Owners of private pools want the floor cleaned without holding a pole for an hour. We make pool equipment on our own assembly lines and sell it through dealers, who also repair it. We need a robotic pool cleaner: a machine that is put into the water on a cord, crosses the floor by itself, collects sand, leaves and hair, and is lifted out to be emptied.

One person handles it at the pool's edge, so it must lift by a handle while still full of water, and empty itself quickly. The owner should see when it is full, and empty it without tools. Children play nearby. The cleaner lives in chlorinated water up to 35 °C, full of fine sand, and dries in the sun. It runs for two hours a day in the season. Dealers must be able to replace worn parts with ordinary hand tools.

Our poolside supply already exists. It gives 24 V DC, switches the run on, and stops it after two hours.

| Need | Target or limit |
|---|---|
| Output | 12,000 a year |
| Cost to make, without supply | about €130 |
| Size in use, without cord | 520 × 520 × 360 mm at most |
| Dry mass, without cord | 8 kg at most |
| Power | 24 V DC, 100 W |
| Pool floor | 10 × 5 m, up to 1.8 m deep, covered in one run |
| Cord | reaches 13 m |
| Debris | holds 2 litres, keeps grains of 0.1 mm |
| Lift by one handle, undrained | 200 N |
| Draining after the lift | 10 s |
| Pull on the cord | 200 N |
| Fingers | no straight 5.6 mm rod reaches a moving blade |
| Electrics | IP68 |

---

**What has to move it**

The cleaner must pump water through a filter in any case, so I first ask whether the pump can also do the driving. Drag at 0.25 m/s on a front of 466 × 250 mm is about ½ × 1000 × 0.25² × 0.117 = 3.7 N. Driven wheels would need grip. A machine that weighs 11 N under water, at a friction of 0.5, has only 5.5 N of it, and each driven shaft needs its own seals and gearing. At €130 that decides it: one motor, free wheels, and a jet.

A propeller of 50 mm pitch at 2,800 rpm would move water at 2.3 m/s. Allowing a quarter for slip leaves 1.7 m/s, which in a 60 mm tunnel is 4.8 l/s and 8 N of thrust. The water needs 0.0048 × (1,450 Pa of speed + 3,000 Pa for the filters) = 21 W. The motor gives 0.25 N m, or 73 W at the shaft, from its 100 W. The rest goes into seals, blade losses and a second propeller.

That second propeller is the price of reversing simply. One vertical pump would need a driven valve to turn its jet. Instead a horizontal shaft carries a propeller at each end, and a hinged flap closes each outlet. When the motor reverses, suction shuts one flap and the jet opens the other. The idle propeller churns behind its shut flap, at a cost in torque still to be measured.

Seven louvres in each tunnel turn the jet up by 28°. That leaves 7 N to push and gives nearly 4 N that presses the cleaner down. They are also the finger guard: with their kink, the largest straight rod that passes is 5.4 mm. On the inlet side, 32 fins on each motor cap leave at most 2π × 31 / 32 − 1.3 = 4.8 mm at their outer ends, where 24 would leave over 6 mm.

**From floor to filter**

Two mouths lie side by side across the travel, 13 mm above the ground. Channels in the hull's floor lead to a nozzle under each of two baskets. Water rises through a rubber flap, which holds the dirt in when the pump stops, and leaves through 80 micron cloth. The windows in the frames total about 51,000 mm², so the water crosses the cloth at only 0.09 m/s. A basket holds about 1.0 l above its inlet (77 × 151 × 86 mm) and 0.15 l beside it.

One large top cover would have to carry the cord. I keep a fixed spine in the middle for cord and hinges, and hang a lid with a clear window on each side. A latch pressed by hand frees each lid, which opens 108°, and its basket lifts straight out without tools. The basket lids under the windows are of clear polypropylene, since under grey ones the owner couldn't see when a basket is full. The spine has lips under the lids, so the seams draw less water past the filters.

**Finding its way over the floor**

On straight runs it would clean one strip for two hours. A steering motor would cost another seal, so the steered axle swings freely on a pivot, 7° each way, and one of its wheels is braked. A 20 N wave spring gives 20 × 0.2 × 5.5 mm on two faces = 44 N mm, or 0.6 N at the 75 mm tyre. At 211 mm from the pivot that is about 125 N mm, which should swing the axle over at each reversal.

A hand slider shifts a fork round the axle's tiller, so that in one direction the axle stops at 7°, 3.5° or straight ahead. A wheel that meets a wall with 50 N loads the tiller with 50 × 211 / 68 = 155 N, so the slider locks in a row of windows.

The axles run through fixed, closed drums, whose caps have the slots that stop the swing. At full lock the cleaner grows from 472 to about 498 mm long and from 466 to about 480 mm wide, still inside the 520 mm allowed.

**Keeping water out of the motor**

The stator is pressed into a housing of glass-filled polypropylene, which takes up hardly any water. Moulding alone doesn't hold the fits, so the stator's seat, the mouths and the bearing seats are machined afterwards. Each cap has a 64 × 2.5 O-ring in a 1.9 mm gap, squeezed by 24 per cent. The 316 shaft runs in two 608 bearings behind two greased lip seals at each end. A 20 N spring takes up the end float.

A board inside the rear cap reverses the motor every 30 to 60 s; 10 m takes 40 s. It senses only motor current. Its two plugs differ, so they can't be swapped, and the leads have slack to let the cap out by 60 mm.

The cord is 15 m of AWG 16. Its resistance is 2 × 15 × 0.0172 / 1.31 = 0.39 Ω, which costs 1.7 V at 4.2 A. A clamp on the gland takes the pull; the rubbery sleeve in the roof only prevents kinks.

**Sinking, lifting and draining**

Four foam floats close under the lids and two 316 bars of 0.31 kg on the floor keep the cleaner upright and just heavy enough to sink. I estimate 11 N under water.

A 200 N lift means 7 kg of machine and about 13 l of water. Each grip has two tabs, loaded with 100 N at 14 mm from the grip's end. That is 1,400 N mm, and about 20 MPa in ribbed ASA that yields near 45. Inside the grip, ribs tie each tab to the long walls. Each screw holds 12 mm deep in a hull boss, at under 1 MPa of thread shear. Twelve slots in the floor, 4,200 mm² in all, open under rubber flaps as soon as suction stops.

**Making 12,000 a year**

At this number injection moulding pays for nearly every plastic piece, and the cost aim asks for few tools. Pieces that repeat are therefore alike when turned half round: one tool makes both lids, both ducts or all four drums. Hull, spine and lids are ASA, which stands the sun. The windows are clear ABS, which welds to it but yellows in the sun, so a UV-stabilised grade has to be found and weathered. Sliding pieces are acetal, rims and baskets polypropylene, tyres EPDM. Walls are mostly 2 to 2.5 mm, and the hull's thick towers are cored from below so that they don't sink. Where two mould halves shut on each other, the faces lean 3.5° or more. Cloth, gaskets and rubber flaps are die cut. Motor, bearings, seals, gland, cord, pins and screws are bought.

The hull is filled from above with weights, latches, floats and axle carriers. Axles and drums go in from the sides, then the complete pump with its ducts, the grips and the baskets from above. Wheels follow, each kept by a clip under a snap-on cap. Then the spine comes down with its lids, on four screws from below, and the sleeve is pressed into its roof. The cord's plug goes on after that, so a dealer who replaces the spine must take it off.

**Check against the brief**

- Size: met, 498 × 480 × 323 mm at full lock against 520 × 520 × 360 mm.
- Mass: not shown. I estimate 6.5 kg, but a sum piece by piece comes nearer 7.3 kg, too close to 8 kg for a guess. To be weighed before release.
- Cost: not costed. The single motor, free wheels and shared tools serve it, but parts, tools and assembly have to be priced against €130.
- Output: to be confirmed. Moulds and dies suit the number, but cycle times aren't worked out.
- Power: not shown. The motor is rated at 24 V and 100 W, but what the idle propeller and the seals take isn't worked out, and each start draws 10 A, or 240 W, so the board must ramp the current up. In running, the motor sees about 22.3 V, so it turns somewhat slower than 2,800 rpm and the jet loses some thrust.
- Floor in one run: missed along the walls, elsewhere to be tested. The mouths sweep about 0.28 m, so 50 m² takes 12 minutes if no strip repeats. They stop over 0.2 m short of a wall ahead. May that border be left to a hand brush, or is a sweeping brush worth its cost?
- Cord: met, 15 m for a reach of 13 m.
- Debris: met, 2.3 l against 2 l, and 80 micron cloth against grains of 0.1 mm. Leakage past seams to be tested.
- Lift: met on paper, to be tested. The tabs see 20 MPa. The grip's 2.5 mm end walls alone would see roughly 1,400 × 6 / (22.5 × 2.5²) = 60 MPa, past yield, so behind each tab a rib, 1.6 mm thick and 17 mm high, runs 12 mm to a cross rib between the long walls. If it took the whole moment it would see 1,400 × 6 / (1.6 × 17²) = 18 MPa, and load the cross rib with 1,400 / 12 = 117 N, which is under 10 MPa there.
- Draining: missed by one grip; about 6 s estimated with the hull level, to be tested. Hung by one grip it tilts, which lifts half the slots, and the drums run out more slowly through holes of 7 and 8 mm. Half the slots take about 12 s, and the hull hangs almost on end, so its last 0.1 m holds water below them. Each end needs drains at its foot that empty the hull alone; their place and size, and those of the drum holes, are to be worked out.
- Cord pull: met on paper for a pull straight up. The clamp holds 250 N, and the two housing feet nearer the gland see 89 N × 10 mm each, about 20 MPa without their gussets. A sideways pull, which also loads the sleeve in the roof, is to be tested.
- Fingers: met at the outlets, 5.4 mm, a thin margin that has to be gauged on moulded ducts. Met on paper on the inlet side only for a rod that isn't forced, with a lid open and its basket out: the 32 fins of each cap leave at most 4.8 mm, while a slanting rod would pass between the outer ends of 24. They cost some flow, and their free tips can spread. A fin 9 mm wide, 1.6 mm thick and 22.5 mm long, at 5,000 MPa, gives 0.4 mm at its tip under 0.4 × 3 × 5,000 × 3.1 / 22.5³ = 1.6 N, and two that give so much let the rod through. So the duct's mouth must hold the tips, and moulded caps then have to be tried with the rod pushed in. The drain slots, 12 mm wide behind their flaps, are to be tested.
- IP68: to be tested, with a leak test at 0.2 bar on every pump.
- Pool water at 35 °C: open. Free chlorine attacks acetal, so latches, bushes and axle carriers have to be aged in it, or change material.
- Life: open. Brushes, seals and bushes have to run a season's hours in sandy water.
- Repair: met for wheels and drain flaps, which need only a screwdriver. The pump's seals, bearings and stator are pressed in; whether dealers can do that by hand, or need a complete pump, is to be settled.

The weak spots are mine. The self-steering depends on friction in dirty water, where the wave spring's force has to be settled by trial. The mouths cover only about 280 of 466 mm, so the edges along walls stay dirty. The lip seals run on the ground shaft without a hard sleeve, and sand will wear it, so it must get a sleeve or a hard coating there.

The drains at the ends, the new drum holes, the hard seal tracks and the hold for the fins' tips aren't in the model that follows. They hold up its release, and so does the open question of the border along the walls.

design.py (build123d, millimetres) builds the pieces and their assembly, and ends with product, the parts list, where each made piece names the folder of its shop programs. Its other words: bodies: what moves as one, the first standing still; joins: how the copies of a body hold; joints: a tree, each at 0 in the pose drawn; after: joints that move first; holds_by: the pair that keeps a setting, or hand, or load; stops: copies that meet at the end of a range; followers: pushed along until they touch; rolls: how it runs on the floor; cables: drawn only; order: each copy with the way it comes from, and how far; show: about six seconds of the product at work; comes_out: pulls right out; along: threaded on before the wire is fixed; limbs: a latch, tab or flap that bends as part of its piece; yearly: how many are made in a year; spec: the ratings, loads, sizes and flows of such a product; drives: what moves each axis. Part 1 of 3:

FILE: design.py
"""Jet-driven pool cleaner: x across, y along the travel (steering slider at +y), z up."""
from functools import cache
from itertools import accumulate
from math import atan2, copysign, cos, degrees, dist, radians, sin, tan

from build123d import *


WALL = 2.5
THIN = 2
DRAFT = 0.6
SHUT_OFF = 3.5  # draft of the windows through which one half of a mould shuts on the other
CORNER_R, ROOT_R = 1.2, 0.6  # inside corners: between walls, and at the roots of ribs or where a mate lies close
GATE_FLAT = 0.4  # depth of the flat in which the scar of a gate lies, under a drum's lip and on a hub cap's skirt
UP, DOWN, OUT, IN, AFT, FORE = (0, 0, 1), (0, 0, -1), (1, 0, 0), (-1, 0, 0), (0, 1, 0), (0, -1, 0)
SIDES = (1, -1)
BOSS, PILOT, CLEAR = 8.4, 3.5, 4.6  # for 4.2 tapping screws
SMALL_BOSS, SMALL_PILOT, SMALL_CLEAR = 6.2, 2.45, 3.2  # for 2.9 tapping screws

# Running gear
TYRE_R, TREAD_R, TYRE_W, TYRE_CREST, TYRE_STEP = 75, 71, 32, 17, 27
AXLE_Y, AXLE_Z, WHEEL_X = 161, TYRE_R, 195
LUGS, LUG_W, SIDE_LUGS, SIDE_LUG_H = 12, 15, 6, 6
RING_R, BARREL_R, HUB_CAP_R, HUB_CAP_BOSS_R = 61, 62.5, 58, 44
HUB_FROM, HUB_TO, TYRE_BEAD, TYRE_BEAD_Z = 1.2, 23, 0.8, 21.5
BUSH_BORE, BUSH_ROOT, BUSH_D, BUSH_L, BUSH_FLANGE, BUSH_BARB = 8.2, 12.4, 12, HUB_TO - HUB_FROM + 0.2, 1.5, 0.45
RIM_RIBS, CAP_SNAPS, SNAP_AT = 18, 3, 45
SNAP_R, SNAP_W, SNAP_Z = 54.8, 12, HUB_TO - WALL - 0.2  # the hub cap's legs
BUSH_KEY = (2, 2.5)  # width and length of the two keys under its flange
AXLE_D, JOURNAL_D, SHOULDER_X, AXLE_END = 10, 8, 193.1, 225
CLIP_X, CLIP_D, CLIP_T, WASHER_T = 222, 7, 0.9, 1.6  # groove to DIN 6799
SHIM_T, WAVE_H = 0.5, 1.4  # shim to DIN 988, and a wave spring as fitted
CROSS_HOLE = 3.1
DRUM_X, DRUM_END, DRUM_SMALL_R, DRUM_LARGE_R = 59.4, 184, 52.5, 64
DRUM_LIP, DRUM_SCREW_Z = DRUM_END - THIN - 0.2, 27
DRUM_COLLAR, AXLE_PORT = (30, 16.4), (26.4, 12.8)  # outside and inside
PLATE_X, PLATE_W, PLATE_H, SNOUT_X, SNOUT = 52.8, 36, 68, 28.5, (17.6, 11.6)
ROLLER_Y, ROLLER_Z, ROLLER_R, ROLLER_W = 187, 24, 19.5, 10

# Steering
SKEW, TRAIL, TILLER, TILLER_PIN = 7, 20, 68, 8
PIVOT_Y, PIVOT_D, EYE_H, SLEEVE_L = AXLE_Y - TRAIL, 9, 16, 48
EYE_TOP = AXLE_Z + EYE_H / 2 - 0.5
SLIDE = round(TILLER * sin(radians(SKEW)), 1)
AXLE_SWING = round(DRUM_END * tan(radians(SKEW)) + (TRAIL + AXLE_D / 2) / cos(radians(SKEW)) - TRAIL, 1)  # of its flank, at the drum caps
SLIDER_Z, SLIDER_L, SLIDER_H, KNOB_H = 84, 87, 25, 10
SLIDER_POST_X, SLIDER_POST_D, SLIDER_POST_L, SLIDER_PLAY = 23, 7, 10, 0.2
FORK_FACE = -WALL - SLIDER_PLAY
SETTINGS, LOCK_PEGS, LOCK_PEG, LOCK_Y, BUTTON = 5, 4, (1.8, 3.6), -8, (5, 3.2)  # a wall knocks the tiller with 160 N, so the slider locks
LOCK_PITCH = 2 * SLIDE / (SETTINGS - 1)
LEAF_L, LEAF_W, LEAF_T, LEAF_TIP, LEAF_PRESS = 24, 22, 1.8, LOCK_Y - 2.3, 4.5

# Body: a quarter of the rim in plan, and heights at the middle and at the ends
PLAN = [(212, 0), (208, 70), (200, 135), (189, 177), (167, 206), (125, 219), (70, 225), (0, 227)]
HALF_W, HALF_L = PLAN[0][0], PLAN[-1][1]
SEAM, LEDGE = (148, 170), (171, 185)
LEDGE_W, BAND_R, STRIP_H = (11, 21), 5, 5
ROOF_AT = (0, 120, 200)
ROOF_Z = [(248, 221, 175), (231, 210, 174), (190, 185, 169)]  # a row for each y, a column for each x
FLOOR, TUB_TOP, TUB_R = 22, 176, 50
TUB_TUCK = (14, 38)  # how far the floor lies inside the rim, at the sides and at the ends
ARCH_X, ARCH_Y = 179, 64
PILLAR_X, PILLAR_TOP, PILLAR_LEAN, PILLAR_R = 58, 172, 3.5, 56
PILLAR_FLARE, POCKET_COVE, BOOT_COLLAR = 28, 10, (21, 27, 1.6)  # angle of the facet beside a pillar; radii and height of the blend round the strain relief
TROUGH_X, TROUGH_Y, POCKET_Z, DECK_Z = 51.5, 140.4, 125, 169
HOOD_Y, HOOD_Z, HOOD_CROWN, HOOD_RISE, CHEEK_X, CHEEK_LEAN = 138, 246.5, 6, 0.18, 56, 0.4
HOOD_R = 6
CHEEK_EDGE = [(126, 247), (180, 224), (224, 191)]
SPINE_X, LID_X = 75, 75.4  # the two edges of the lid seam, at its foot
WINDOW_X = 87
WINDOW_EDGE = [(WINDOW_X, 165), (118, 162), (144, 152), (165, 122), (176, 68), (181, 0)]
LEDGE_VENTS, WINDOW_VENT = [(190, 142), (157, 195)], (97, 0)
SLOT_W, SLOT_Z, SLOT_H, LOOP_W, LOOP_Z, SCOOP_Z = 60, 138, 17, 76, 130, 119
GRIP_Y, GRIP_W, GRIP_TOP, GRIP_BOTTOM, GRIP_BEVEL = 204, 22.5, 189, 162.5, 1
CABLE_Y, CABLE_D, PAD_Z, RELIEF_H, RELIEF_HOLE = 31, 8.2, 246.3, 76, 34

# Fastenings inside the body
SPINE_SCREW, SPINE_SEAT = (64, 62), 203
LAP_FROM, LAP_TO, LAP_Y, LAP_T = 71, 77.5, 199, 1.8  # the spine's lip under the lids
GRIP_SCREW, GRIP_TAB, GRIP_TAB_W, GRIP_RIB, GRIP_BASE_X = (65, 211), 4.2, 13, 9, 30
DUCT_SCREWS, DUCT_SEAT, DUCT_FLANGE, FLANGE_Y = [(64, 146), (64, 168)], 150, 3, 153.8
SCOOP_Y, SCOOP_DRAFT = 135, 0.55  # where the walls of the duct's hand pocket start, and how they narrow
FOOT_AT, FOOT_T, SPRUE_Z = (45, 40), 4, 19.5
LATCH_SCREW, LATCH_SEAT, LATCH_X, LATCH_LEAN = (187, 15), 64, 193.5, 1.5
LATCH_T, LATCH_FOOT, LATCH_W, LATCH_PRESS, NOSE_R, NOSE_W = 2.8, 4, 42, 2.8, 580, 52
HEAD_X, HEAD_W, UNDERCUT = 206.5, SLOT_W + 2.6, 18  # the plate that shuts the loop's slot, and the slope of the hook
HINGE_X, HINGE_Z, HINGE_Y, LID_OPEN = 46, 224, 85, 108
ARM_T, ARM_R, ARM_W, ARM_SEAT, ARM_SCREW = 4, 30, 7, 215, (81.6, 9)
HINGE_PIN, HINGE_PIN_L, HINGE_LUG = 4, 12, (10, 2.4)
DETENT_ROOT, DETENT_TIP, DETENT_T, DETENT_BUMP, DETENT_SLIT = 15, -3.6, 2, (-1.2, -27.8), 1.8

# Trim and drains
FLOAT_AT, FLOAT_W, FLOAT_Z, FLOAT_H, FLOAT_TOP, FLOAT_FALL = (124, 140), 86, 146, 44, 59, 0.36  # heights in the middle and at most
FLOAT_POST, FLOAT_POST_AT, FLOAT_HOLE_L = 10, 16, 28
KEEL, KEEL_Y, KEEL_Z, KEEL_SCREW_X, KEEL_HOLE = (90, 30, 15), 73, FLOOR + WALL + 2, 30, 9
DRAIN_Y, DRAIN_SLOT, DRAIN_SLOTS_X = 112, (12, 30), (13.5, 28, 42.5)

# Pump
PUMP_Z, BORE, DUCT_MOUTH = 196, 60, 88
HOUSING_Y, HOUSING_R, COLLAR_R, NECK_Z, GLAND_D = 62, 34.6, 36.6, 41, 16
CABLE_END_Z = PUMP_Z + NECK_Z - 8
SEAL_R, SPIGOT_R, SEAL_Y, SEAL_GROOVE, SEAL_LEAD = 34, 32.1, 54.2, 3.6, (0.7, 2)  # O-ring 64 x 2.5, and a lead-in of 20 degrees
CAP_PILOT_R = SEAL_R - 0.05  # milled, in the housing's bored mouth
GLAND_SEAT, GLAND_SEAT_H, GLAND_AF = 19.8, 1.15, 22  # O-ring 16 x 1.5
SADDLE_Z, SADDLE, SADDLE_SCREW_X, SADDLE_BITE = 26, (21, 5, 8), 7.2, 0.8  # the gland's cord clamp
CAP_R, CAP_T, BOLT_R, BOLT_HOLE, FLANGE_T, FINS, FIN_TOP = 37, 3, 42, 4.5, 4, 32, DUCT_MOUTH - 0.5  # the fins leave a finger no gap over 4.8
BEARING_Y, BEARING_D, BEARING_W, LIP_YS = 57, 22, 7, (66, 74)  # 608 bearing; two lip seals 8 x 22 x 7 with grease between them
SEAT_D, HUB_END = BEARING_D - 0.08, LIP_YS[1] + BEARING_W
STATOR_R, STATOR_FROM, STATOR_TO = 31.5, -50, 20
STATOR_SEAT, LEAD_R, LEAD_BOSS = 2 * STATOR_R - 0.08, 21, 9  # the can is pressed in; the boss of its leads keys it
SHAFT_MID, SHAFT_D, SHAFT_TIP, SHAFT_FLAT, PROP_Y, PROP_L = 10, 8, 6, 2.5, 94, 16
SHAFT_END, SHAFT_SHOULDERS = PROP_Y + PROP_L - 0.2, (BEARING_Y - WAVE_H - SHIM_T, BEARING_Y)  # a wave spring at the rear takes up the end float
SHAFT_TAP, SHAFT_TAP_L, SHAFT_TAP_DRILL, SHAFT_DRILL_L = 3, 10, 2.5, 13
PROP_R, PROP_HUB, PITCH, BLADES, BLADE_SPAN, D_FROM = 29.2, 13, 50, 3, 90, 1.2
BOARD_Y, BOARD_D, BOARD_HOLE, BOARD_T, BOARD_SCREW_R = 50, 60, 14, 1.6, 25.5
BOARD_SCREW_ANGLES, SOCKET_AT = (30, 150, 270), (21, -2)
PIN_PITCH, MOTOR_PITCH = 3.96, 5  # JST VH for the supply and JST NV for the motor, so that neither plug fits the other's header
STAYS = (65, 115, 205, 250, 290, 335)
LOUVRES, LOUVRE_Z, LOUVRE_PITCH, LOUVRE_T, LOUVRE_EDGE = 7, 176, 8, 1.6, -5.6  # the lowest trailing edge, and how far they all lie from the flap
LOUVRE_LEGS = ((10, 28), (6, 8))  # length and rise, from the trailing edge back

# Outlet flap
FLAP_Y, FLAP_Z, FLAP_LEAN, FLAP_W, FLAP_H, FLAP_T = 137.5, 233, 15, 75, 73, 2.2
FLAP_OPEN, FLAP_STOP = 100, 132  # on the jet, and against the hood
BULKHEAD, EAR_X = -4.1, 40  # the bulkhead's face, measured from the flap
FLAP_PIN, FLAP_PIN_L, FLAP_PIN_HOLE, FLAP_SOCKET = 3, 24, 2.96, 11.5  # the cheeks keep the pins in

# Filters
BASKET_X, BASKET_Z, BASKET, BASKET_DRAFT = 126, 44, (76, 150, 114), 2
BASKET_RIM, HANDLE_H, HOOK_L, KEEPER_Y = (89, 163), 46, 10.5, 35  # two ribs of the shut window keep the handle, and so the basket, down
GUIDE_Y, GUIDE_TOP, GUIDE_LEAD = 42, 72, 7
MOUTH_X, MOUTH, INTAKE_SCREWS = 77.5, (143, 36, 9), [(24, 28), (BASKET_X, 64)]  # the mouths lie across the travel
PLENUM, PLENUM_TOP, PLENUM_LOW = [(9, 20), (62, 20), (104, 55), (146.5, 55)], BASKET_Z - 2.8, 27  # half its plan; its roof rises from the inner end
NOZZLE, NOZZLE_H, NOZZLE_DRAFT, CHIMNEY_H, INLET_PORT = (35, 105, 6), 11, 6, 26, (30, 42)
GASKET, GASKET_BORE, GASKET_T = (43, 113, 10), (34, 104, 5.5), 4  # width, length, corner
MESH_Z, MESH_H, MESH_LONG, MESH_END, MESH_T, MESH_R = 57, 96, 130, 56, 0.5, 3
INLET_FLAP, INLET_R, INLET_FOLD, PEG_HOLE, PEGS = (38, 108, 1.5), 6, 6, 3.2, [(-9, 0), (9, 0)]

FLAP_PLANE = Plane((0, FLAP_Y, FLAP_Z), x_dir=IN, z_dir=(0, cos(radians(FLAP_LEAN)), sin(radians(FLAP_LEAN))))
SLIDER_PLANE = Plane((0, HALF_L - (PILLAR_TOP - SLIDER_Z) * tan(radians(PILLAR_LEAN)), SLIDER_Z), x_dir=IN,
                     z_dir=(0, cos(radians(PILLAR_LEAN)), -sin(radians(PILLAR_LEAN))))


def slope(angle):
    return tan(radians(angle))


def four(x, y):
    return [(sx * x, sy * y) for sx in SIDES for sy in SIDES]


def polar(r, angle):
    return r * cos(radians(angle)), r * sin(radians(angle))


def both(shape):
    """A feature of one end or side, and the same turned to the other."""
    return [shape, shape.rotate(Axis.Z, 180)]


def corners(shape):
    return [*both(shape), *both(shape.mirror(Plane.YZ))]


def quarter():
    """Hull and spine are built on the +x side of the +y end, and mirrored."""
    return Solid.make_box(300, 300, 300)


def mirrored(aft, fore=None):
    """The whole piece, knitted from the skin of its quarter; the fore end may have a quarter of its own."""
    aft, fore = (Compound(one.faces() - [face for face in one.faces().filter_by(GeomType.PLANE) if min(face.center().X, face.center().Y) < 0.01]) for one in (aft, fore or aft))
    side = Compound([aft, fore.mirror(Plane.XZ)])
    return Solid(Shell(side.faces() + side.mirror(Plane.YZ).faces())).clean()


def post(at, way, d, length, draft=DRAFT):
    """A round post or core pin, d across where it starts, that narrows along its way."""
    if not draft:
        return Solid.make_cylinder(d / 2, length, Plane(at, z_dir=way))
    return Solid.make_cone(d / 2, d / 2 - length * slope(draft), length, Plane(at, z_dir=way))


def well(at, way, d, length, draft):
    """A cored well, rounded at its floor."""
    pin = post(at, way, d, length, draft)
    return pin.fillet(ROOT_R, pin.faces().sort_by(Axis(at, way))[-1].edges())


def boss(mouth, way, length, d=BOSS, pilot=PILOT):
    """A screw boss, cored from its mouth as deep as the pin bears."""
    return post(mouth, way, d, length, -DRAFT) - post(mouth, way, pilot, min(length, 9.5 * pilot))


def pad(plane, w, h, length, draft=DRAFT, r=0):
    """A rib or pocket, w by h on its plane, that narrows along the plane's normal."""
    with BuildPart() as feature:
        for z, less in ((0, 0), (length, length * slope(draft))):
            with BuildSketch(plane.offset(z)):
                if r:
                    RectangleRounded(w - 2 * less, h - 2 * less, r - less)
                else:
                    Rectangle(w - 2 * less, h - 2 * less)
        loft(ruled=True)
    return feature.part.solid()


def stadium(plane, size, length, draft):
    return pad(plane, *size, length, draft, size[1] / 2 - 0.1)


def level(x, y, z, way=UP):
    return Plane((x, y, z), x_dir=OUT, z_dir=way)


def facing(x, y, z, way=OUT):
    """A plane across x, with its first axis along y."""
    return Plane((x, y, z), x_dir=AFT, z_dir=way)


def inside_corners(shape, where=lambda middle: True, longer=0.3):
    """The edges at which two faces meet in a sharp inside corner, chosen by their length and by where their middles lie."""
    normals, edges = {}, ShapeList()
    for face in shape.faces():
        for edge in face.edges():
            if edge.length > longer and where(middle := edge @ 0.5):
                normal = face.normal_at(middle)
                other = normals.setdefault(edge, normal)
                if normal.get_angle(other) > 40 and normal.cross(other).dot(edge % 0.5) < 0:
                    edges.append(edge)
    return edges


def turned(points):
    """A solid of revolution about z through (radius, z) points."""
    with BuildPart() as solid:
        with BuildSketch(Plane.XZ):
            with BuildLine():
                Polyline(*points, close=True)
            make_face()
        revolve(axis=Axis.Z)
    return solid.part


def between(side):
    """All between a side, given by its (x, z) points from the bottom up, and its mirror image."""
    with BuildPart() as solid:
        with BuildSketch(Plane.XZ):
            with BuildLine():
                Polyline(*side, *[(-x, z) for x, z in side[::-1]], close=True)
            make_face()
        extrude(amount=320, both=True)
    return solid.part


def slab(half, z, draft):
    """All between two planes that stand at x = +-half at height z and lean outward going up."""
    return between([(half + (h - z) * slope(draft), h) for h in (-40, 320)])


# ---------------------------------------------------------------- the skin

def ring(z, side, end, line=(0, 0)):
    """The four quarters of the rim's outline at height z above a sagging line, drawn in by so much at the sides and at the ends."""
    kx, ky = 1 - side / HALF_W, 1 - end / HALF_L
    run = [0, *accumulate(dist(a, b) for a, b in zip(PLAN, PLAN[1:]))]
    return [Edge.make_spline([Vector(sx * x, sy * y, z + sag(line, sy * y)) for x, y in PLAN], [(0, sy, 0), (-sx, 0, 0)], parameters=run, scale=False)
            for sx, sy in four(kx, ky)]


def band(*zones):
    """A solid whose side is lofted zone by zone: two rings give a straight wall, more a rounded edge."""
    faces = [Shell.make_loft([Wire([quarter]) for quarter in quarters], ruled=len(zone) == 2).face() for zone in zones for quarters in zip(*(ring(*r) for r in zone))]
    return Solid(Shell([*faces, Face(Wire(ring(*zones[0][0]))), Face(Wire(ring(*zones[-1][-1])))])).fix()


def sag(line, y):
    return line[0] + (line[1] - line[0]) * (y / HALF_L) ** 2


@cache
def under(line, lift=0.0):
    """All below the seam or the ledge, which sag toward the middle of the robot."""
    with BuildPart() as solid:
        with BuildSketch(Plane.YZ):
            with BuildLine():
                ThreePointArc(*[(y, sag(line, y) + lift) for y in (-300, 0, 300)])
                Polyline((300, sag(line, 300) + lift), (300, -60), (-300, -60), (-300, sag(line, 300) + lift))
            make_face()
        extrude(amount=300, both=True)
    return solid.part


@cache
def roof(depth):
    """All below the roof, or below a surface so deep under it: one Bezier patch through the table of heights."""
    reach, squares = 220, [v * v for v in ROOF_AT]
    net = list(zip((1, 0, -1 / 3, 0, 1), (1, -1, 1, -1, 1)))

    def share(i, second, fourth):
        a, b = (s for k, s in enumerate(squares) if k != i)
        return (fourth * reach ** 4 - (a + b) * second * reach ** 2 + a * b) / ((squares[i] - a) * (squares[i] - b))

    def height(u, v):
        return sum(z * share(i, *u) * share(j, *v) for j, row in enumerate(ROOF_Z) for i, z in enumerate(row)) - depth * (1 + 0.2 * u[0] + 0.2 * v[0])

    patch = Face.make_bezier_surface([[(reach * (i / 2 - 1), reach * (j / 2 - 1), height(u, v)) for j, v in enumerate(net)] for i, u in enumerate(net)])
    return Solid.extrude(patch, (0, 0, -200))


@cache
def cover_body(t):
    """Spine and lids as one solid, t inside their skin."""
    r = BAND_R - t
    foot, inner, top = (125 - t, t - 0.4, t - 0.4), (-t, *(w + 12 for w in LEDGE_W), LEDGE), (188 - t, 60, 60)
    edge = [(r * sin(radians(a)) - BAND_R, *[BAND_R + 0.7 - r * cos(radians(a))] * 2, LEDGE) for a in (0, 45, 90)]
    with BuildPart() as body:
        add(band((foot, edge[0]), edge, (edge[-1], inner), (inner, top)))
        add(band(((140, *(w + t - 0.6 for w in LEDGE_W)), (260, *(w + t + 1.5 for w in LEDGE_W)))) & roof(t))
    return body.part


@cache
def hood_body(t):
    """The hood over an outlet, with its two cheeks."""
    (y0, z0), _, (y1, z1) = CHEEK_EDGE
    with BuildPart() as hood:
        with BuildSketch(Plane.YZ):
            with BuildLine():
                edge = ThreePointArc(*[(y - t * (y == y1), z - t * (1.15 - 0.7 * (y == y1))) for y, z in CHEEK_EDGE])
                Polyline(edge @ 1, (y1 - t + 0.5, 150 - t), (60, 150 - t), (60, z0 + 5), edge @ 0)
            make_face()
        extrude(amount=100, both=True)
        for y in (50, 240):
            top = HOOD_Z - t + (y - HOOD_Y) * HOOD_RISE
            with BuildSketch(Plane.XZ.offset(-y)):
                with BuildLine():
                    crown = ThreePointArc(*[(x, top - HOOD_CROWN * (x / CHEEK_X) ** 2) for x in (-110, 0, 110)])
                    Polyline(crown @ 1, (110, 100), (-110, 100), crown @ 0)
                make_face()
        loft(ruled=True, mode=Mode.INTERSECT)
        fall = (z0 - z1) / (y1 - y0)
        for s in SIDES:
            split(bisect_by=Plane((s * CHEEK_X, y0, z0 + 2), z_dir=(s, CHEEK_LEAN * fall, CHEEK_LEAN)).offset(-t), keep=Keep.BOTTOM)
        fillet([edge for edge in hood.edges() if edge.bounding_box().min.Z > z1 - 5 and edge.center().Y > 70 and abs(edge.center().X) > 1], HOOD_R - t)
    return hood.part


@cache
def spine_body(t):
    with BuildPart() as body:
        add(cover_body(t))
        add(both(hood_body(t)))
    return body.part


def drum_r(x):
    return DRUM_SMALL_R + (DRUM_LARGE_R - DRUM_SMALL_R) * (x - DRUM_X) / (DRUM_END - DRUM_X)


def pillar_x(z):
    return PILLAR_X + (z - FLOOR) * slope(DRAFT)


def saddle(t):
    """The hollow under a corner of the hull in which a drum lies."""
    with BuildPart() as hollow:
        for x in (40, 225):
            r = drum_r(x) + 0.3 + t
            with BuildSketch(Plane.YZ.offset(x)):
                with Locations((AXLE_Y, AXLE_Z)):
                    with BuildLine(mode=Mode.PRIVATE) as outline:
                        arc = CenterArc((0, 0), r, 2, 176)
                        Polyline(arc @ 1, (-r - 2.7, -AXLE_Z), (r + 2.7, -AXLE_Z), arc @ 0)
                    add(Face(outline.wire()))
        loft(ruled=True)
    return hollow.part


def wheel_arch(t):
    with BuildPart() as hollow:
        for x, y in ((ARCH_X - t, ARCH_Y - 0.6 * t), (ARCH_X + 40, ARCH_Y - 22 - 1.15 * t)):
            with BuildSketch(Plane((x, 0, AXLE_Z), x_dir=AFT, z_dir=(1, 0, -slope(DRAFT)))):
                with BuildLine():
                    foot = Line((y, -AXLE_Z), (y + 2, 10))
                    bow = TangentArc(foot @ 1, (y + 80, 95 + t), tangent=foot % 1)
                    Polyline(bow @ 1, (280, 115 + t), (280, -AXLE_Z), foot @ 0)
                make_face()
        loft(ruled=True)
    return hollow.part


@cache
def keel_profile(t):
    with BuildPart() as keel:
        with BuildSketch(Plane.YZ) as profile:
            with BuildLine():
                Polyline(*[(s * (HALF_L - t + (z - PILLAR_TOP) * slope(PILLAR_LEAN)), z) for s, z in ((1, FLOOR + t), (1, 182 + t), (-1, 182 + t), (-1, FLOOR + t))], close=True)
            make_face()
            fillet(profile.vertices().group_by(Axis.Y)[0], PILLAR_R - t)
        extrude(amount=80, both=True)
    return keel.part


@cache
def pillars(t):
    """The keel that rises at both ends between the drums."""
    return keel_profile(t) & slab(PILLAR_X - t, FLOOR, DRAFT)


def pillar_flare(t):
    """The facet that leads from a pillar's edge back into the tub."""
    nx, ny = polar(1, PILLAR_FLARE)
    facet = Plane((pillar_x(PILLAR_TOP), HALF_L - 1, PILLAR_TOP), z_dir=(nx, ny, -nx * slope(DRAFT) - ny * slope(PILLAR_LEAN)))
    corner = Solid.make_box(30, 35, PILLAR_TOP - 45, Plane((PILLAR_X - 8, HALF_L - 32, 45)))
    return (corner & keel_profile(t)).split(facet.offset(-t), Keep.BOTTOM)


@cache
def hull_body(t):
    """A quarter of the hull as one solid, t inside its skin; it runs on above the seam."""
    def tub_ring(z, more=0.0):
        return z, *(2 + t + more + (tuck - 2) * (TUB_TOP - z) / (TUB_TOP - FLOOR) for tuck in TUB_TUCK)

    r = TUB_R - t
    bilge = [tub_ring(FLOOR + TUB_R - r * cos(radians(a)), r - r * sin(radians(a))) for a in (0, 22.5, 45, 67.5, 90)]
    with BuildPart() as body:
        add(band(bilge, (bilge[-1], tub_ring(TUB_TOP - 2))))
        add(quarter(), mode=Mode.INTERSECT)
        add(pillar_flare(t))
        add([saddle(t), wheel_arch(t)], mode=Mode.SUBTRACT)
        add(band(((135, t + 0.7, t + 0.7), (178 + t, t + 0.2, t + 0.2))) & (quarter() - under(SEAM, t - STRIP_H)))
        add(pillars(t) & quarter())
    return body.part


# ---------------------------------------------------------------- hull

def roller_well(t):
    with BuildPart() as recess:
        with BuildSketch(Plane.YZ):
            with Locations((ROLLER_Y, FLOOR - 2)):
                Circle(ROLLER_R + 6 + t)
        extrude(amount=15, both=True)
        add(pad(level(0, ROLLER_Y, 15), ROLLER_W + 2.6 + 2 * t, 70, 40), mode=Mode.INTERSECT)
        if not t:
            fillet([edge for edge in recess.edges() if edge.geom_type != GeomType.LINE], CORNER_R)
    return recess.part


def plenum_plan(grow):
    with BuildSketch() as plan:
        with BuildLine():
            Polyline(*[(x, -y) for x, y in PLENUM], *PLENUM[::-1], close=True)
        make_face()
        fillet(plan.vertices(), 8)
        if grow:
            offset(amount=grow)
    return plan.sketch


def plenum(t):
    """The channel in the floor that leads from a mouth to the nozzle under a basket, so much outside its bore."""
    top, (inner, _), (knee, _) = PLENUM_TOP - WALL + t, *PLENUM[:2]
    with BuildPart() as channel:
        with BuildSketch(Plane.XY.offset(FLOOR + (1 if t else -1))):
            add(plenum_plan(t))
        extrude(amount=top - FLOOR - (1 if t else -1), taper=1)
        split(bisect_by=Plane((inner, 0, PLENUM_LOW + t), z_dir=(PLENUM_LOW + t - top, 0, knee - inner)), keep=Keep.BOTTOM)
        if not t:
            fillet(channel.faces().sort_by(Axis.Z)[-1].edges().sort_by(Axis.X)[0], 10)
            fillet(channel.faces().sort_by(Axis.Z)[-1].edges().sort_by(Axis.X)[-1], CORNER_R)
        add(pad(level(BASKET_X, 0, top), *(size - 2 * (WALL - t) for size in NOZZLE[:2]), NOZZLE_H + WALL - t + (0 if t else 1), NOZZLE_DRAFT, NOZZLE[2] - WALL + t))
    return channel.part


def drain_screws():
    return [(0, s * DRAIN_Y + along) for s in SIDES for along, _ in PEGS]


def hull_wells():
    """What is cored into the hull from below."""
    wells = [well((x, y, FLOOR - 1), UP, 21, 154, 2.2) for x, y in four(*FOOT_AT)]
    wells += [well((0, s * PIVOT_Y, FLOOR - 1), UP, 13, AXLE_Z - EYE_H / 2 - WALL - FLOOR + 1, 2) for s in SIDES]
    wells += [well((x, y, FLOOR - 1), UP, 22, SPINE_SEAT - WALL - FLOOR + 1, 1.9) + post((x, y, SPINE_SEAT), DOWN, CLEAR, 4, 0) for x, y in four(*SPINE_SCREW)]
    wells += [pad(level(x, y, FLOOR - 1), *DRAIN_SLOT, WALL + 1.2, 1, 3) for at in DRAIN_SLOTS_X for x, y in four(at, DRAIN_Y)]
    wells += [post((x, y, FLOOR - 1), UP, SMALL_PILOT, 10) for x, y in drain_screws()]
    wells += [post((x, y, FLOOR - 1), UP, PILOT, 13) for at in INTAKE_SCREWS for x, y in four(*at)]
    return wells + both(roller_well(0)) + both(plenum(0))


def basket_guides():
    """Six ribs lead a basket onto its nozzle, and it stands on their ledges."""
    ribs = []
    for angle, half, places in ((0, BASKET[0] / 2 + 0.5, (GUIDE_Y, -GUIDE_Y)), (90, BASKET[1] / 2 + 0.5, (0,))):
        with BuildPart() as rib:
            with BuildSketch(Plane.XZ):
                with BuildLine():
                    Polyline((half - 8.5, FLOOR), (half + GUIDE_LEAD + 3.5, FLOOR), (half + GUIDE_LEAD + 2, GUIDE_TOP), (half + GUIDE_LEAD, GUIDE_TOP),
                             (half + 0.4, BASKET_Z + 9), (half, BASKET_Z), (half - 8, BASKET_Z), close=True)
                make_face()
            extrude(amount=WALL, both=True)
            add(pad(level(half, 0, FLOOR), 60, WALL, GUIDE_TOP), mode=Mode.INTERSECT)
        ribs += [Pos(BASKET_X, 0) * Rot(0, 0, angle + turn) * Pos(0, y) * rib.part for turn in (0, 180) for y in places]
    return ribs


def hand_pocket():
    with BuildPart() as notch:
        with BuildSketch(Plane.XZ.offset(-GRIP_Y - 14)) as mouth:
            with BuildLine():
                Polyline((2 - TROUGH_X, POCKET_Z), (TROUGH_X - 2, POCKET_Z), (TROUGH_X + 0.8, 185), (-TROUGH_X - 0.8, 185), close=True)
            make_face()
            fillet(mouth.vertices().group_by(Axis.Y)[0], 6)
        extrude(amount=-14)
    return notch.part


def roller_holes():
    return both(post((-12, ROLLER_Y, ROLLER_Z), OUT, 3.96, 24, 0))


def behind_loop(depth):
    """All that lies so deep behind the outer face of a lid's loop."""
    centre = (HALF_W - depth - NOSE_R, 0, SLOT_Z - 20)
    return post(centre, UP, 2 * (NOSE_R + 20 * slope(1.5)), 60, 1.5).rotate(Axis(centre, UP), 180)


def latch_hood():
    """Stands round the latch's head, close behind the loop, and shuts the top of the finger scoop."""
    return pad(facing(HALF_W - 11, 0, SLOT_Z + 17), HEAD_W + 8.6, 40, 11, 1) & behind_loop(WALL + 0.4)


def finger_scoop():
    """The recess under a lid's loop."""
    ceiling = pad(facing(HALF_W - 11, 0, SEAM[0] + 8), LOOP_W + 20, 20.6, 11, 1) & behind_loop(WALL + 0.4)
    return pad(facing(HALF_W + 8, 0, SCOOP_Z + 25, IN), LOOP_W + 9, 52, 17.2, 4, 11) - [latch_hood(), ceiling]


def latch_room():
    """Room for the latch's head, and the notch through which it reaches in."""
    floor = SLOT_Z - 0.5
    return pad(level(HEAD_X + 2.6, 0, floor), 12, HEAD_W + 3.2, 20, -1) + pad(level(HEAD_X - 4, 0, floor), 10, NOSE_W + 1.4, 20, -1)


def axle_ports():
    """The slot for a drum's collar and the holes for its screws, through a pillar's side."""
    x = PILLAR_X + 4
    return [stadium(facing(x, AXLE_Y, AXLE_Z, IN), [size + 0.5 for size in DRUM_COLLAR], 6.3, 1), *(post((x, AXLE_Y, AXLE_Z + s * DRUM_SCREW_Z), IN, CLEAR, 7, 0) for s in SIDES)]


def slider_ports():
    """The slot for the slider's posts and its button, and the row of windows that lock it."""
    with BuildPart() as ports:
        with BuildSketch(SLIDER_PLANE.offset(2)):
            with Locations((-SLIDER_POST_X, 0), (SLIDER_POST_X, 0)):
                SlotOverall(SLIDER_POST_D + 2 * SLIDE, SLIDER_POST_D + 0.3)
            Rectangle(2 * SLIDER_POST_X, BUTTON[1] + 1.4)
            with Locations((0, LOCK_Y)), GridLocations(LOCK_PITCH, 1, SETTINGS + LOCK_PEGS - 1, 1):
                Rectangle(LOCK_PEG[0] + 0.3, LOCK_PEG[1] + 0.6)
        extrude(amount=-5.5)
    return ports.part


def in_quarter(features):
    return [one for one in features if min(one.center().X, one.center().Y) > -1]


def hull_shell():
    with BuildPart() as shell:
        add(hull_body(0) & under(SEAM))
        add(hull_body(WALL) - pad(level(HALF_W + 2.8, 0, 80), 30, LOOP_W + 17, 110), mode=Mode.SUBTRACT)
        fillet(inside_corners(shell.part, longer=40) + inside_corners(shell.part, lambda at: at.X > 2 * PILLAR_X, 20), CORNER_R)
    return shell.part


def hull_posts():
    """Towers under the pump and the spine, a steering post, the floor's channel, and what stands on the saddle."""
    floor = FLOOR + 1
    with BuildPart() as on_walls:
        add([boss((x, y, DUCT_SEAT + 0.06), DOWN, 28) for x, y in DUCT_SCREWS])
        for k in SIDES:
            top = (*(v + k * FLOAT_POST_AT for v in FLOAT_AT), FLOAT_Z + FLOAT_HOLE_L)
            add(post(top, DOWN, FLOAT_POST, 60, -DRAFT) - post(top, DOWN, FLOAT_POST - 3.4, 60))
        add([roller_well(WALL), plenum(WALL)])
        add(hull_body(WALL / 2), mode=Mode.INTERSECT)
    with BuildPart() as on_floor:
        add([post((*FOOT_AT, floor), UP, 26, 154.5, 2.2), boss((*FOOT_AT, PUMP_Z - FOOT_T / 2), DOWN, 18)])
        add(post((*SPINE_SCREW, floor), UP, 26.6, SPINE_SEAT - floor, 1.9))
        add(post((0, PIVOT_Y, floor), UP, 18, AXLE_Z - EYE_H / 2 - 0.1 - floor, 2))
        add(post((0, PIVOT_Y, EYE_TOP), DOWN, PIVOT_D - 0.2, EYE_H, -DRAFT) - post((0, PIVOT_Y, EYE_TOP), DOWN, PILOT, EYE_H - 0.5))
        add(quarter(), mode=Mode.INTERSECT)
    return [on_walls.part, on_floor.part]


def hull_ribs():
    """Ribs and screw bosses, the hood round a latch, and the foot of the sprue."""
    floor, keel_top = FLOOR + 1, (KEEL_SCREW_X, KEEL_Y, KEEL_Z + KEEL[2])
    with BuildPart() as on_walls:
        add([boss((*GRIP_SCREW, DECK_Z), DOWN, 90), boss((*LATCH_SCREW, LATCH_SEAT), DOWN, 34), *in_quarter(basket_guides())])
        for s in SIDES:  # an axle's plate drops into these channels and stands on their ledges
            add([pad(level(PLATE_X + 2, AXLE_Y + s * (PLATE_W / 2 + 1.6), FLOOR), 9, 2.8, 80),
                 pad(level(PLATE_X - 1.5, AXLE_Y + s * (PLATE_W / 2 - 0.1), FLOOR), 2.8, 6.2, 80),
                 pad(level(PLATE_X + 2, AXLE_Y + s * 7, FLOOR), 7, 1.8, AXLE_Z - PLATE_H / 2 - FLOOR)])
        add(hull_body(WALL / 2), mode=Mode.INTERSECT)
    with BuildPart() as on_floor:
        add(pad(level(FOOT_AT[0], 0, floor), 1.9, 2 * FOOT_AT[1], 26))
        add([pad(level(KEEL_SCREW_X, KEEL_Y, floor), 1.8, KEEL[1] - 2, KEEL_Z - floor), post(Vector(keel_top) - (0, 0, 0.1), DOWN, BOSS, keel_top[2] - floor, -DRAFT)])
        add(post(keel_top, DOWN, PILOT, keel_top[2] - floor - 1), mode=Mode.SUBTRACT)
        add([post((x, y, floor), UP, BOSS, 13) for x, y in INTAKE_SCREWS])
        add([post((x, y, floor), UP, SMALL_BOSS, 10) for x, y in drain_screws()])
        add([post((0, 0, floor), DOWN, 7, floor - SPRUE_Z, 2), latch_hood() & under(SEAM)])
        add(quarter(), mode=Mode.INTERSECT)
    return [on_walls.part, on_floor.part]


def roller_lug():
    """Carries one end of a roller's pin."""
    with BuildPart() as lug:
        with BuildSketch(Plane.YZ.offset(ROLLER_W / 2 + 0.8)):
            with BuildLine():
                nose = CenterArc((ROLLER_Y, ROLLER_Z), 4.5, 200, 140)
                Polyline(nose @ 1, (ROLLER_Y + 7, ROLLER_Z + 7), (ROLLER_Y - 7, ROLLER_Z + 2.5), nose @ 0)
            make_face()
        extrude(amount=6)
        add(pad(level(0, ROLLER_Y, 35, DOWN), 21, 40, 20), mode=Mode.INTERSECT)
    return lug.part


def amidships(at):
    """Clear of the hull's skin, and of the shoulder on which an axle carrier turns."""
    return at.X < ARCH_X - 10 and at.Y < LAP_Y and not (at.X < PIVOT_D and at.Z > AXLE_Z - EYE_H)


def hull_quarter():
    with BuildPart() as hull:
        add(hull_shell())
        add(hull_posts())
        fillet(inside_corners(hull.part, amidships, 25), CORNER_R)
        add([*hull_ribs(), roller_lug()])
        fillet(inside_corners(hull.part, lambda at: amidships(at) and at.X > PIVOT_D, 17), ROOT_R)
        add(in_quarter(hull_wells()), mode=Mode.SUBTRACT)
        add([*roller_holes(), hand_pocket(), finger_scoop(), latch_room(), *axle_ports()], mode=Mode.SUBTRACT)
        fillet(inside_corners(hull.part, lambda at: at.X > LATCH_SCREW[0], 30), ROOT_R)
    return hull.part


@cache
def make_hull():
    """The steered end has the slider's ports; at the fixed end two ribs lock the axle's tiller"""
    plain = hull_quarter()
    tiller_rib = pad(level(TILLER_PIN / 2 + 1.3, PIVOT_Y + TILLER + 5, 36), 2.7, 20, 35) & hull_body(WALL / 2)
    return mirrored(plain - slider_ports(), plain + tiller_rib)


# ---------------------------------------------------------------- spine, lids, grips

def past_hood():
    """All outboard of a hood's edge, and of the leaning plane under it."""
    return pad(Plane((0, TROUGH_Y, HOOD_Z), x_dir=OUT, z_dir=(0, 1, slope(SHUT_OFF))), 200, 260, 160, 0)


@cache
def trough():
    """The open channel between the cheeks."""
    return slab(TROUGH_X, DECK_Z, DRAFT) & past_hood()


def tab_notches():
    """The grip's tabs pass under the cheeks."""
    return pad(level(0, GRIP_SCREW[1], DECK_Z - 1), 130, GRIP_TAB_W + 1.6, GRIP_RIB + 1.4, SHUT_OFF)


def seam_foot(half, draft):
    """An edge of the lid seam has draft only where it runs down the rim."""
    return [(half + (z - DECK_Z) * slope(draft), z) for z in (-40, LEDGE[1] + 3)]


def spine_width():
    """Above the hinges the edge leans in, so that the lids swing clear."""
    foot = seam_foot(SPINE_X, -DRAFT)
    return between([*foot, (foot[1][0], HINGE_Z - 2), (foot[1][0] - 100 * slope(3.5), HINGE_Z + 98)])


@cache
def lap_plan():
    """Where the spine's lips reach under the lids; the hinge arms pass through notches."""
    with BuildPart() as plan:
        add(pad(level((LAP_FROM + LAP_TO) / 2, 0, 175), LAP_TO - LAP_FROM, 2 * LAP_Y, 70, 0))
        add([pad(level(LAP_TO, s * HINGE_Y, 170), 20, ARM_T + 2, 80, 0) for s in SIDES], mode=Mode.SUBTRACT)
    return plan.part


def boot_collar():
    inner, outer, high = BOOT_COLLAR
    with BuildPart() as collar:
        with BuildSketch(Plane.XZ):
            with BuildLine():
                blend = RadiusArc((inner, high), (outer, -2.6), -8)
                Polyline(blend @ 1, (outer, -6), (0, -6), (0, high), blend @ 0)
            make_face()
        revolve(axis=Axis.Z)
    return collar.part


def hinge_holes():
    return [post((s * HINGE_X, HINGE_Y - HINGE_PIN_L / 2, HINGE_Z), AFT, HINGE_PIN - 0.04, HINGE_PIN_L, 0) for s in SIDES]


def spine_quarter():
    with BuildPart() as inside:
        add(slab(TROUGH_X + THIN, DECK_Z, DRAFT) & (past_hood() + pad(level(0, TROUGH_Y - 3, 190), 200, 20, 60, -DRAFT)))  # a cheek's inner wall
        split(bisect_by=Plane((0, SCOOP_Y, DECK_Z + 0.4), z_dir=(0, slope(SCOOP_DRAFT), 1)))  # it stands close over the duct's wall
        add([trough(), slab(TROUGH_X + 0.4, PUMP_Z, -DRAFT) - past_hood()], mode=Mode.SUBTRACT)
        add(boss((*SPINE_SCREW, SPINE_SEAT), UP, 36))
        add([pad(level(HINGE_X, HINGE_Y + k * (ARM_T / 2 + 0.5 + HINGE_LUG[1] / 2), HINGE_Z - 5), *HINGE_LUG, 20, -DRAFT) for k in SIDES])
        add([*hinge_holes(), tab_notches()], mode=Mode.SUBTRACT)
        add(quarter(), mode=Mode.INTERSECT)
        add(spine_body(WALL / 2), mode=Mode.INTERSECT)
    with BuildPart() as lip:  # suction draws the lid down onto it
        plan = lap_plan() & quarter()
        add([plan & roof(WALL + 0.15), plan & spine_width() & roof(WALL / 2)])
        add(roof(WALL + 0.15 + LAP_T), mode=Mode.SUBTRACT)
    with BuildPart() as spine:
        add(spine_body(0) & (spine_width() & quarter()))
        add(spine_body(WALL), mode=Mode.SUBTRACT)
        add([lip.part, inside.part])
        add(trough(), mode=Mode.SUBTRACT)
        fillet(inside_corners(spine.part, lambda at: CHEEK_X < at.X < LAP_FROM - 1 and at.Z > LEDGE[1] - 4, 10), CORNER_R)
    return spine.part


@cache
def make_spine():
    with BuildPart() as spine:
        add(mirrored(spine_quarter()))
        add(under(SEAM, 0.1), mode=Mode.SUBTRACT)
        seat = (0, CABLE_Y, PAD_Z)  # flat seat of the strain relief
        add([boot_collar().translate(seat) - roof(WALL / 2), post(seat, DOWN, 43, WALL, 0)])
        add([post(seat, UP, 40, 5, 0), post(seat, DOWN, RELIEF_HOLE, WALL, 0), post((0, CABLE_Y, PAD_Z - WALL), DOWN, 39, 5, -5)], mode=Mode.SUBTRACT)
    return spine.part


@cache
def window_plan(grow):
    """The window's outline, so much larger, from the seam to above the roof."""
    edge = [(x + (grow * (x - 115) / 66 if x > WINDOW_X else -grow), y * (1 + grow / 160)) for x, y in WINDOW_EDGE]
    with BuildPart() as plan:
        with BuildSketch(Plane.XY.offset(150)) as outline:
            with BuildLine():
                bow = Spline(*edge, *[(x, -y) for x, y in edge[-2::-1]])
                Line(bow @ 1, bow @ 0)
            make_face()
            fillet(outline.vertices(), 4 + grow)
        extrude(amount=110)
    return plan.part


def lid_reach():
    foot = seam_foot(LID_X, DRAFT)
    return Solid.make_box(300, 600, 340, Plane((0, -300, -30))) - between([*foot, (foot[1][0], 320)])


@cache
def below_lid():
    """All below the seam, except the finger loop that the latch catches."""
    with BuildPart() as loop:
        with BuildSketch(Plane.YZ.offset(HALF_W - 10)) as outline:
            with BuildLine():
                Polyline(*[(s * w / 2, z) for s in SIDES for w, z in ((LOOP_W - 4, LOOP_Z), (LOOP_W + 2, SEAM[0] + 8))[::s]], close=True)
            make_face()
            fillet(outline.vertices().group_by(Axis.Y)[0], 8)
        extrude(amount=60)
    return under(SEAM, 0.1) - loop.part


def hook_z(x):
    """The sill of the loop's slot falls outward, so that a lift draws the latch's hook in."""
    return SLOT_Z - (x - HALF_W + WALL / 2) * slope(UNDERCUT)


def lid_slot():
    with BuildPart() as slot:
        for x, more in ((HALF_W + 3, 0.1), (HALF_W - 5, -0.15)):
            with BuildSketch(Plane.YZ.offset(x)):
                with Locations((0, hook_z(x))):
                    RectangleRounded(SLOT_W + 2 * more, SLOT_Z + SLOT_H + more - hook_z(x), 4, align=(Align.CENTER, Align.MIN))
        loft(ruled=True)
    return slot.part


def arm_bosses():
    return [(ARM_SCREW[0], s * HINGE_Y + k * ARM_SCREW[1], ARM_SEAT) for s in SIDES for k in SIDES]


@cache
def make_lid():
    with BuildPart() as lid:
        add(cover_body(0))
        add(cover_body(WALL), mode=Mode.SUBTRACT)
        add(lid_reach(), mode=Mode.INTERSECT)
        add(below_lid(), mode=Mode.SUBTRACT)
        add(window_plan(0), mode=Mode.SUBTRACT)
        add(lid_slot(), mode=Mode.SUBTRACT)
        with BuildPart(mode=Mode.PRIVATE) as bosses:  # for the hinge arms
            add([boss(at, UP, 22, SMALL_BOSS, SMALL_PILOT) for at in arm_bosses()])
            add(roof(WALL / 2), mode=Mode.INTERSECT)
        add(bosses.part)
        with BuildSketch(Plane.XY.offset(sag(LEDGE, 0) + 1)):  # air vents
            with Locations(*[(x, s * y) for x, y in LEDGE_VENTS for s in SIDES]):
                Circle(1.5)
        extrude(amount=70, mode=Mode.SUBTRACT)
    return lid.part


@cache
def make_window():
    with BuildPart() as window:
        add(window_plan(-0.15) & roof(0))
        add(window_plan(3) & roof(WALL))  # welding flange
        add([post(at, UP, SMALL_BOSS + 1.2, 30, 0) for at in arm_bosses()], mode=Mode.SUBTRACT)
        add(roof(WALL + 1.8), mode=Mode.SUBTRACT)
        add(window_plan(-2.2) & roof(THIN), mode=Mode.SUBTRACT)
        for s in SIDES:  # they keep the basket down
            add(pad(level(BASKET_X, s * KEEPER_Y, BASKET_Z + BASKET[2] + HANDLE_H + 0.1), 20, 1.2, 20, -DRAFT) & roof(THIN / 2))
        add(post((*WINDOW_VENT, 200), UP, 3, 50, 0), mode=Mode.SUBTRACT)
    return window.part


def arm_holes():
    return [post((ARM_SCREW[0] - HINGE_X, ARM_SEAT - HINGE_Z + 1, s * ARM_SCREW[1]), FORE, SMALL_CLEAR, 6, 0) for s in SIDES]


def make_hinge_arm():
    """A gooseneck about z, with the lid's screws along y."""
    seat, x = ARM_SEAT - HINGE_Z, ARM_SCREW[0] - HINGE_X
    under_finger = -ARM_R - DETENT_T
    back = under_finger - DETENT_SLIT - ARM_W + 1
    with BuildPart() as arm:
        with BuildSketch():
            Circle(ARM_R + ARM_W)
            Polygon(polar(ARM_R + ARM_W, -LID_OPEN), (DETENT_TIP - 4, back), (DETENT_ROOT + 3, back), polar(ARM_R + ARM_W, -35), (0, 0), align=None)
            Circle(ARM_R, mode=Mode.SUBTRACT)
            Polygon((0, 0), polar(60, -LID_OPEN), (50, -60), (60, seat - 1), (ARM_R - 5, seat - 1), align=None, mode=Mode.INTERSECT)
            # A spring finger, whose bump snaps over the spine's edge and holds the lid open
            with Locations((DETENT_TIP - DETENT_SLIT, under_finger - DETENT_SLIT)):
                Rectangle(DETENT_ROOT - DETENT_TIP + DETENT_SLIT, 12, align=(Align.MIN, Align.MIN), mode=Mode.SUBTRACT)
            bump_x, bump_y = DETENT_BUMP
            Polygon((DETENT_TIP, under_finger), (DETENT_ROOT, under_finger), (DETENT_ROOT, -ARM_R), (bump_x + 5, -ARM_R), (bump_x + 0.4, bump_y), (bump_x - 0.2, bump_y),
                    (DETENT_TIP, -ARM_R), align=None)
            with Locations(polar((ARM_R + ARM_W / 2) / 2, -LID_OPEN)):
                SlotCenterToCenter(ARM_R + ARM_W / 2, ARM_W, rotation=-LID_OPEN)
            Circle(HINGE_PIN / 2 + 2.5)
            Circle(HINGE_PIN / 2 + 0.1, mode=Mode.SUBTRACT)
        extrude(amount=ARM_T / 2, both=True)
        for way in (UP, DOWN):
            add(pad(level(x, seat - 1.45, 0, way), 8, 3.1, ARM_SCREW[1] + 4))
        add(arm_holes(), mode=Mode.SUBTRACT)
    return arm.part


def under_latch():
    """All below the latch's foot, blade and hook."""
    shelf = hook_z(HEAD_X) + 0.3
    with BuildPart() as room:
        with BuildSketch(Plane.XZ):
            with BuildLine():
                Polyline((100, 0), (100, LATCH_SEAT), (LATCH_X + LATCH_T, LATCH_SEAT), (LATCH_X + LATCH_T + LATCH_LEAN, shelf), (HEAD_X, shelf), (300, hook_z(300) + 0.3), (300, 0), close=True)
            make_face()
        extrude(amount=100, both=True)
    return room.part


def make_latch():
    """A spring blade whose hook stands in the lid's loop. The plate behind the hook shuts the slot; pressed in, it stops on the hull."""
    heel, foot, shelf, top = LATCH_SCREW[0] - 6, LATCH_SEAT + LATCH_FOOT, hook_z(HEAD_X) + 0.3, SLOT_Z + SLOT_H + 1
    with BuildPart() as latch:
        with BuildSketch(Plane.XZ):
            with BuildLine():
                Polyline((heel, LATCH_SEAT), (HALF_W + 1, LATCH_SEAT), (HALF_W + 1, SLOT_Z + 1), (HEAD_X + 1, top - 3), (HEAD_X + 1, shelf + LATCH_T),
                         (LATCH_X + LATCH_LEAN, shelf + LATCH_T), (LATCH_X, foot), (heel, foot), close=True)
            make_face()
        extrude(amount=NOSE_W, both=True)
        with BuildSketch(Plane.YZ.offset(170)):
            with BuildLine():
                Polyline(*[(s * y, z) for s in SIDES for y, z in ((LATCH_W / 2, LATCH_SEAT), (NOSE_W / 2, shelf), (NOSE_W / 2 - 0.3, top))[::s]], close=True)
            make_face()
        extrude(amount=50, mode=Mode.INTERSECT)
        add(pad(level(HALF_W, 0, SLOT_Z - 5), 10, 2 * SLOT_W, 30, 0) - behind_loop(0.1), mode=Mode.SUBTRACT)
        add(pad(level(HEAD_X + 4, 0, SLOT_Z - 1), 8, HEAD_W, top - SLOT_Z + 1) & behind_loop(WALL + 0.3))
        add(under_latch(), mode=Mode.SUBTRACT)
        fillet(inside_corners(latch.part, longer=40), CORNER_R)
        add([post((LATCH_SCREW[0], s * LATCH_SCREW[1], foot), DOWN, CLEAR, LATCH_FOOT, -DRAFT) for s in SIDES], mode=Mode.SUBTRACT)
    return latch.part


def grip_body(t):
    with BuildPart() as body:
        with BuildSketch(Plane.YZ) as section:
            with BuildLine():
                Polyline((GRIP_Y + t, DECK_Z), (GRIP_Y + GRIP_W - t, DECK_Z), (GRIP_Y + GRIP_W - 0.5 - t, GRIP_TOP - 5.5 - 0.6 * t),
                         (GRIP_Y + 13 - 0.3 * t, GRIP_TOP - t), (GRIP_Y + 0.6 + t, GRIP_TOP - t), close=True)
            make_face()
            fillet(section.vertices().sort_by(Axis.Y)[2:], 3.5 - t)
        extrude(amount=60, both=True)
        add(slab(TROUGH_X - 0.3 - t, DECK_Z, -DRAFT), mode=Mode.INTERSECT)
        if not t:
            chamfer([edge for edge in body.edges() if abs(edge.center().X) > TROUGH_X - 2 and edge.center().Z > DECK_Z + 1], GRIP_BEVEL)
    return body.part

def make_grip():
    with BuildPart() as grip:
        add(grip_body(0))
        add(grip_body(WALL), mode=Mode.SUBTRACT)
        fillet(inside_corners(grip.part), ROOT_R)
        with BuildPart(mode=Mode.PRIVATE) as tab:  # a channel with two ribs
            add(pad(level(GRIP_SCREW[0] - 5, GRIP_SCREW[1], DECK_Z), 20, GRIP_TAB_W, GRIP_RIB, 1))
            add(pad(level(GRIP_SCREW[0], GRIP_SCREW[1], DECK_Z + GRIP_TAB), 40, GRIP_TAB_W - 2 * THIN - 0.2, GRIP_RIB, -1), mode=Mode.SUBTRACT)
            fillet(inside_corners(tab.part), THIN / 4)
            split(bisect_by=Plane((TROUGH_X + 3, 0, DECK_Z + GRIP_RIB), z_dir=(0.26, 0, 1)), keep=Keep.BOTTOM)
        add([tab.part, tab.part.mirror(Plane.YZ)])
        with BuildPart(mode=Mode.PRIVATE) as ties:  # behind each tab, a rib and a cross rib lead its load to the long walls
            for s in SIDES:
                add([pad(level(s * 44, GRIP_SCREW[1] + (GRIP_TAB_W - THIN) / 2, DECK_Z + 0.5), 12.8, 1.6, 20, -DRAFT),
                     pad(level(s * 38, GRIP_Y + GRIP_W / 2, DECK_Z + 0.5), 1.6, GRIP_W, 20, -DRAFT)])
            add(grip_body(WALL / 2), mode=Mode.INTERSECT)
        add(ties.part)
        for s in SIDES:  # screw holes and bosses
            add(post((s * GRIP_SCREW[0], GRIP_SCREW[1], DECK_Z), UP, CLEAR, GRIP_TAB, 0), mode=Mode.SUBTRACT)
            add(boss((s * GRIP_BASE_X, GRIP_Y + GRIP_W / 2, DECK_Z), UP, GRIP_TOP - DECK_Z - WALL + 0.3, SMALL_BOSS, SMALL_PILOT))
    return grip.part


def make_grip_base():
    y, h = GRIP_Y + GRIP_W / 2, DECK_Z - GRIP_BOTTOM
    with BuildPart() as base:
        add(pad(level(0, y, DECK_Z, DOWN), 2 * TROUGH_X - 1.2, GRIP_W, h, 2))
        fillet(base.edges().filter_by(Axis.X).group_by(Axis.Z)[0], 2.5)
        add(pad(level(0, y, DECK_Z, DOWN), 2 * TROUGH_X - 1.2 - 2 * WALL, GRIP_W - 2 * WALL, h - WALL, 2, 2), mode=Mode.SUBTRACT)
        for s in SIDES:  # screw wells
            add(post((s * GRIP_BASE_X, y, DECK_Z), DOWN, 10.4, h - 1, -1))
            add(post((s * GRIP_BASE_X, y, GRIP_BOTTOM), UP, 6.6, h - WALL, 1) + post((s * GRIP_BASE_X, y, GRIP_BOTTOM), UP, SMALL_CLEAR, h, 0), mode=Mode.SUBTRACT)
    return base.part


def relief_bore():
    return turned([(0, -6), (14.7, -6), (14.3, 12), (12.6, 21), (9.3, 29), (5.9, 34), (5.4, RELIEF_H + 1), (0, RELIEF_H + 1)])


def make_strain_relief():
    with BuildPart() as relief:
        with BuildSketch(Plane.XZ):
            with BuildLine():
                bell = Spline((19.4, 0), (19.6, 9), (18, 20), (14.8, 29), (10.6, 36))
                Polyline(bell @ 1, (10.4, RELIEF_H - 5), (11.8, RELIEF_H - 1.5), (11.8, RELIEF_H), (0, RELIEF_H), (0, -5.2), (16.6, -5.2),
                         (RELIEF_HOLE / 2 + 1.3, -3.1), (RELIEF_HOLE / 2 + 1.3, -WALL - 0.05), (RELIEF_HOLE / 2, -WALL - 0.05), (RELIEF_HOLE / 2, 0), bell @ 0)
            make_face()
        revolve(axis=Axis.Z)
        add(relief_bore(), mode=Mode.SUBTRACT)
        for way in (OUT, IN):
            add(pad(facing(way[0] * 16.6, 0, 28, way), 30, 30, 6, -2), mode=Mode.SUBTRACT)  # finger flats
            middle = [pad(facing(0, 0, 38 + 10.4 * k, way), 7.5, 2.6, 14, -1) for k in range(4)]  # slots that let it bend
            add(middle + [pad(facing(0, s * 10.6, 43.2 + 10.4 * k, way), 8, 2.6, 14, -1) for k in range(3) for s in SIDES], mode=Mode.SUBTRACT)
    return relief.part


# ---------------------------------------------------------------- ducts and flaps

def beyond_flap(offset):
    """All that lies outboard of a plane parallel to the shut flap."""
    return pad(FLAP_PLANE.offset(offset), 500, 500, 200, 0)


def duct_holes():
    return [post((s * x, y, DUCT_SEAT - 2), UP, CLEAR, 7, 0) for x, y in DUCT_SCREWS for s in SIDES]


def pocket_cove():
    """The blend between the floor of the hand pocket and the bulkhead."""
    def bulkhead_y(z):
        return FLAP_Y + BULKHEAD / cos(radians(FLAP_LEAN)) + (FLAP_Z - z) * slope(FLAP_LEAN)

    floor, reach = POCKET_Z + 0.1, POCKET_COVE * slope(45 - FLAP_LEAN / 2)
    rise = floor + reach * cos(radians(FLAP_LEAN))
    with BuildPart() as cove:
        with BuildSketch(Plane.YZ):
            with BuildLine():
                blend = RadiusArc((bulkhead_y(rise) - 0.1, rise), (bulkhead_y(floor) + reach, floor - 0.1), -POCKET_COVE)
                Polyline(blend @ 1, (bulkhead_y(floor) - 0.8, floor - 0.8), blend @ 0)
            make_face()
        extrude(amount=TROUGH_X, both=True)
        add(pad(level(0, 150, POCKET_Z + 19, AFT), 2 * TROUGH_X + 1, 40, 30, 0, 7), mode=Mode.INTERSECT)
    return cove.part


def louvre_line(n, down=0.0):
    """(y, z) along the top of a louvre, or so far below it, from its leading edge to its trailing edge."""
    z = LOUVRE_Z + n * LOUVRE_PITCH
    line = [(FLAP_Y + LOUVRE_EDGE / cos(radians(FLAP_LEAN)) + (FLAP_Z - z) * slope(FLAP_LEAN), z - down)]
    for leg in LOUVRE_LEGS:
        line.append(tuple(at - step for at, step in zip(line[-1], polar(*leg))))
    return line[::-1]


def across_bore(outline):
    """A prism along x through (y, z) points, as far as it lies within the tunnel's wall."""
    with BuildPart() as prism:
        with BuildSketch(Plane.YZ):
            with BuildLine():
                Polyline(*outline, close=True)
            make_face()
        extrude(amount=BORE, both=True)
        add(post((0, DUCT_MOUTH, PUMP_Z), AFT, BORE + 3, 90, 0), mode=Mode.INTERSECT)
    return prism.part


def past_louvres():
    """The tunnel behind a line that zigzags through the louvres."""
    zigzag = [louvre_line(n, share * LOUVRE_T)[k] for n in range(LOUVRES) for k, share in enumerate((1, 0.5, 0))]
    low, high = PUMP_Z - BORE, PUMP_Z + BORE
    return across_bore([(zigzag[0][0], low), *zigzag, (zigzag[-1][0], high), (175, high), (175, low)])
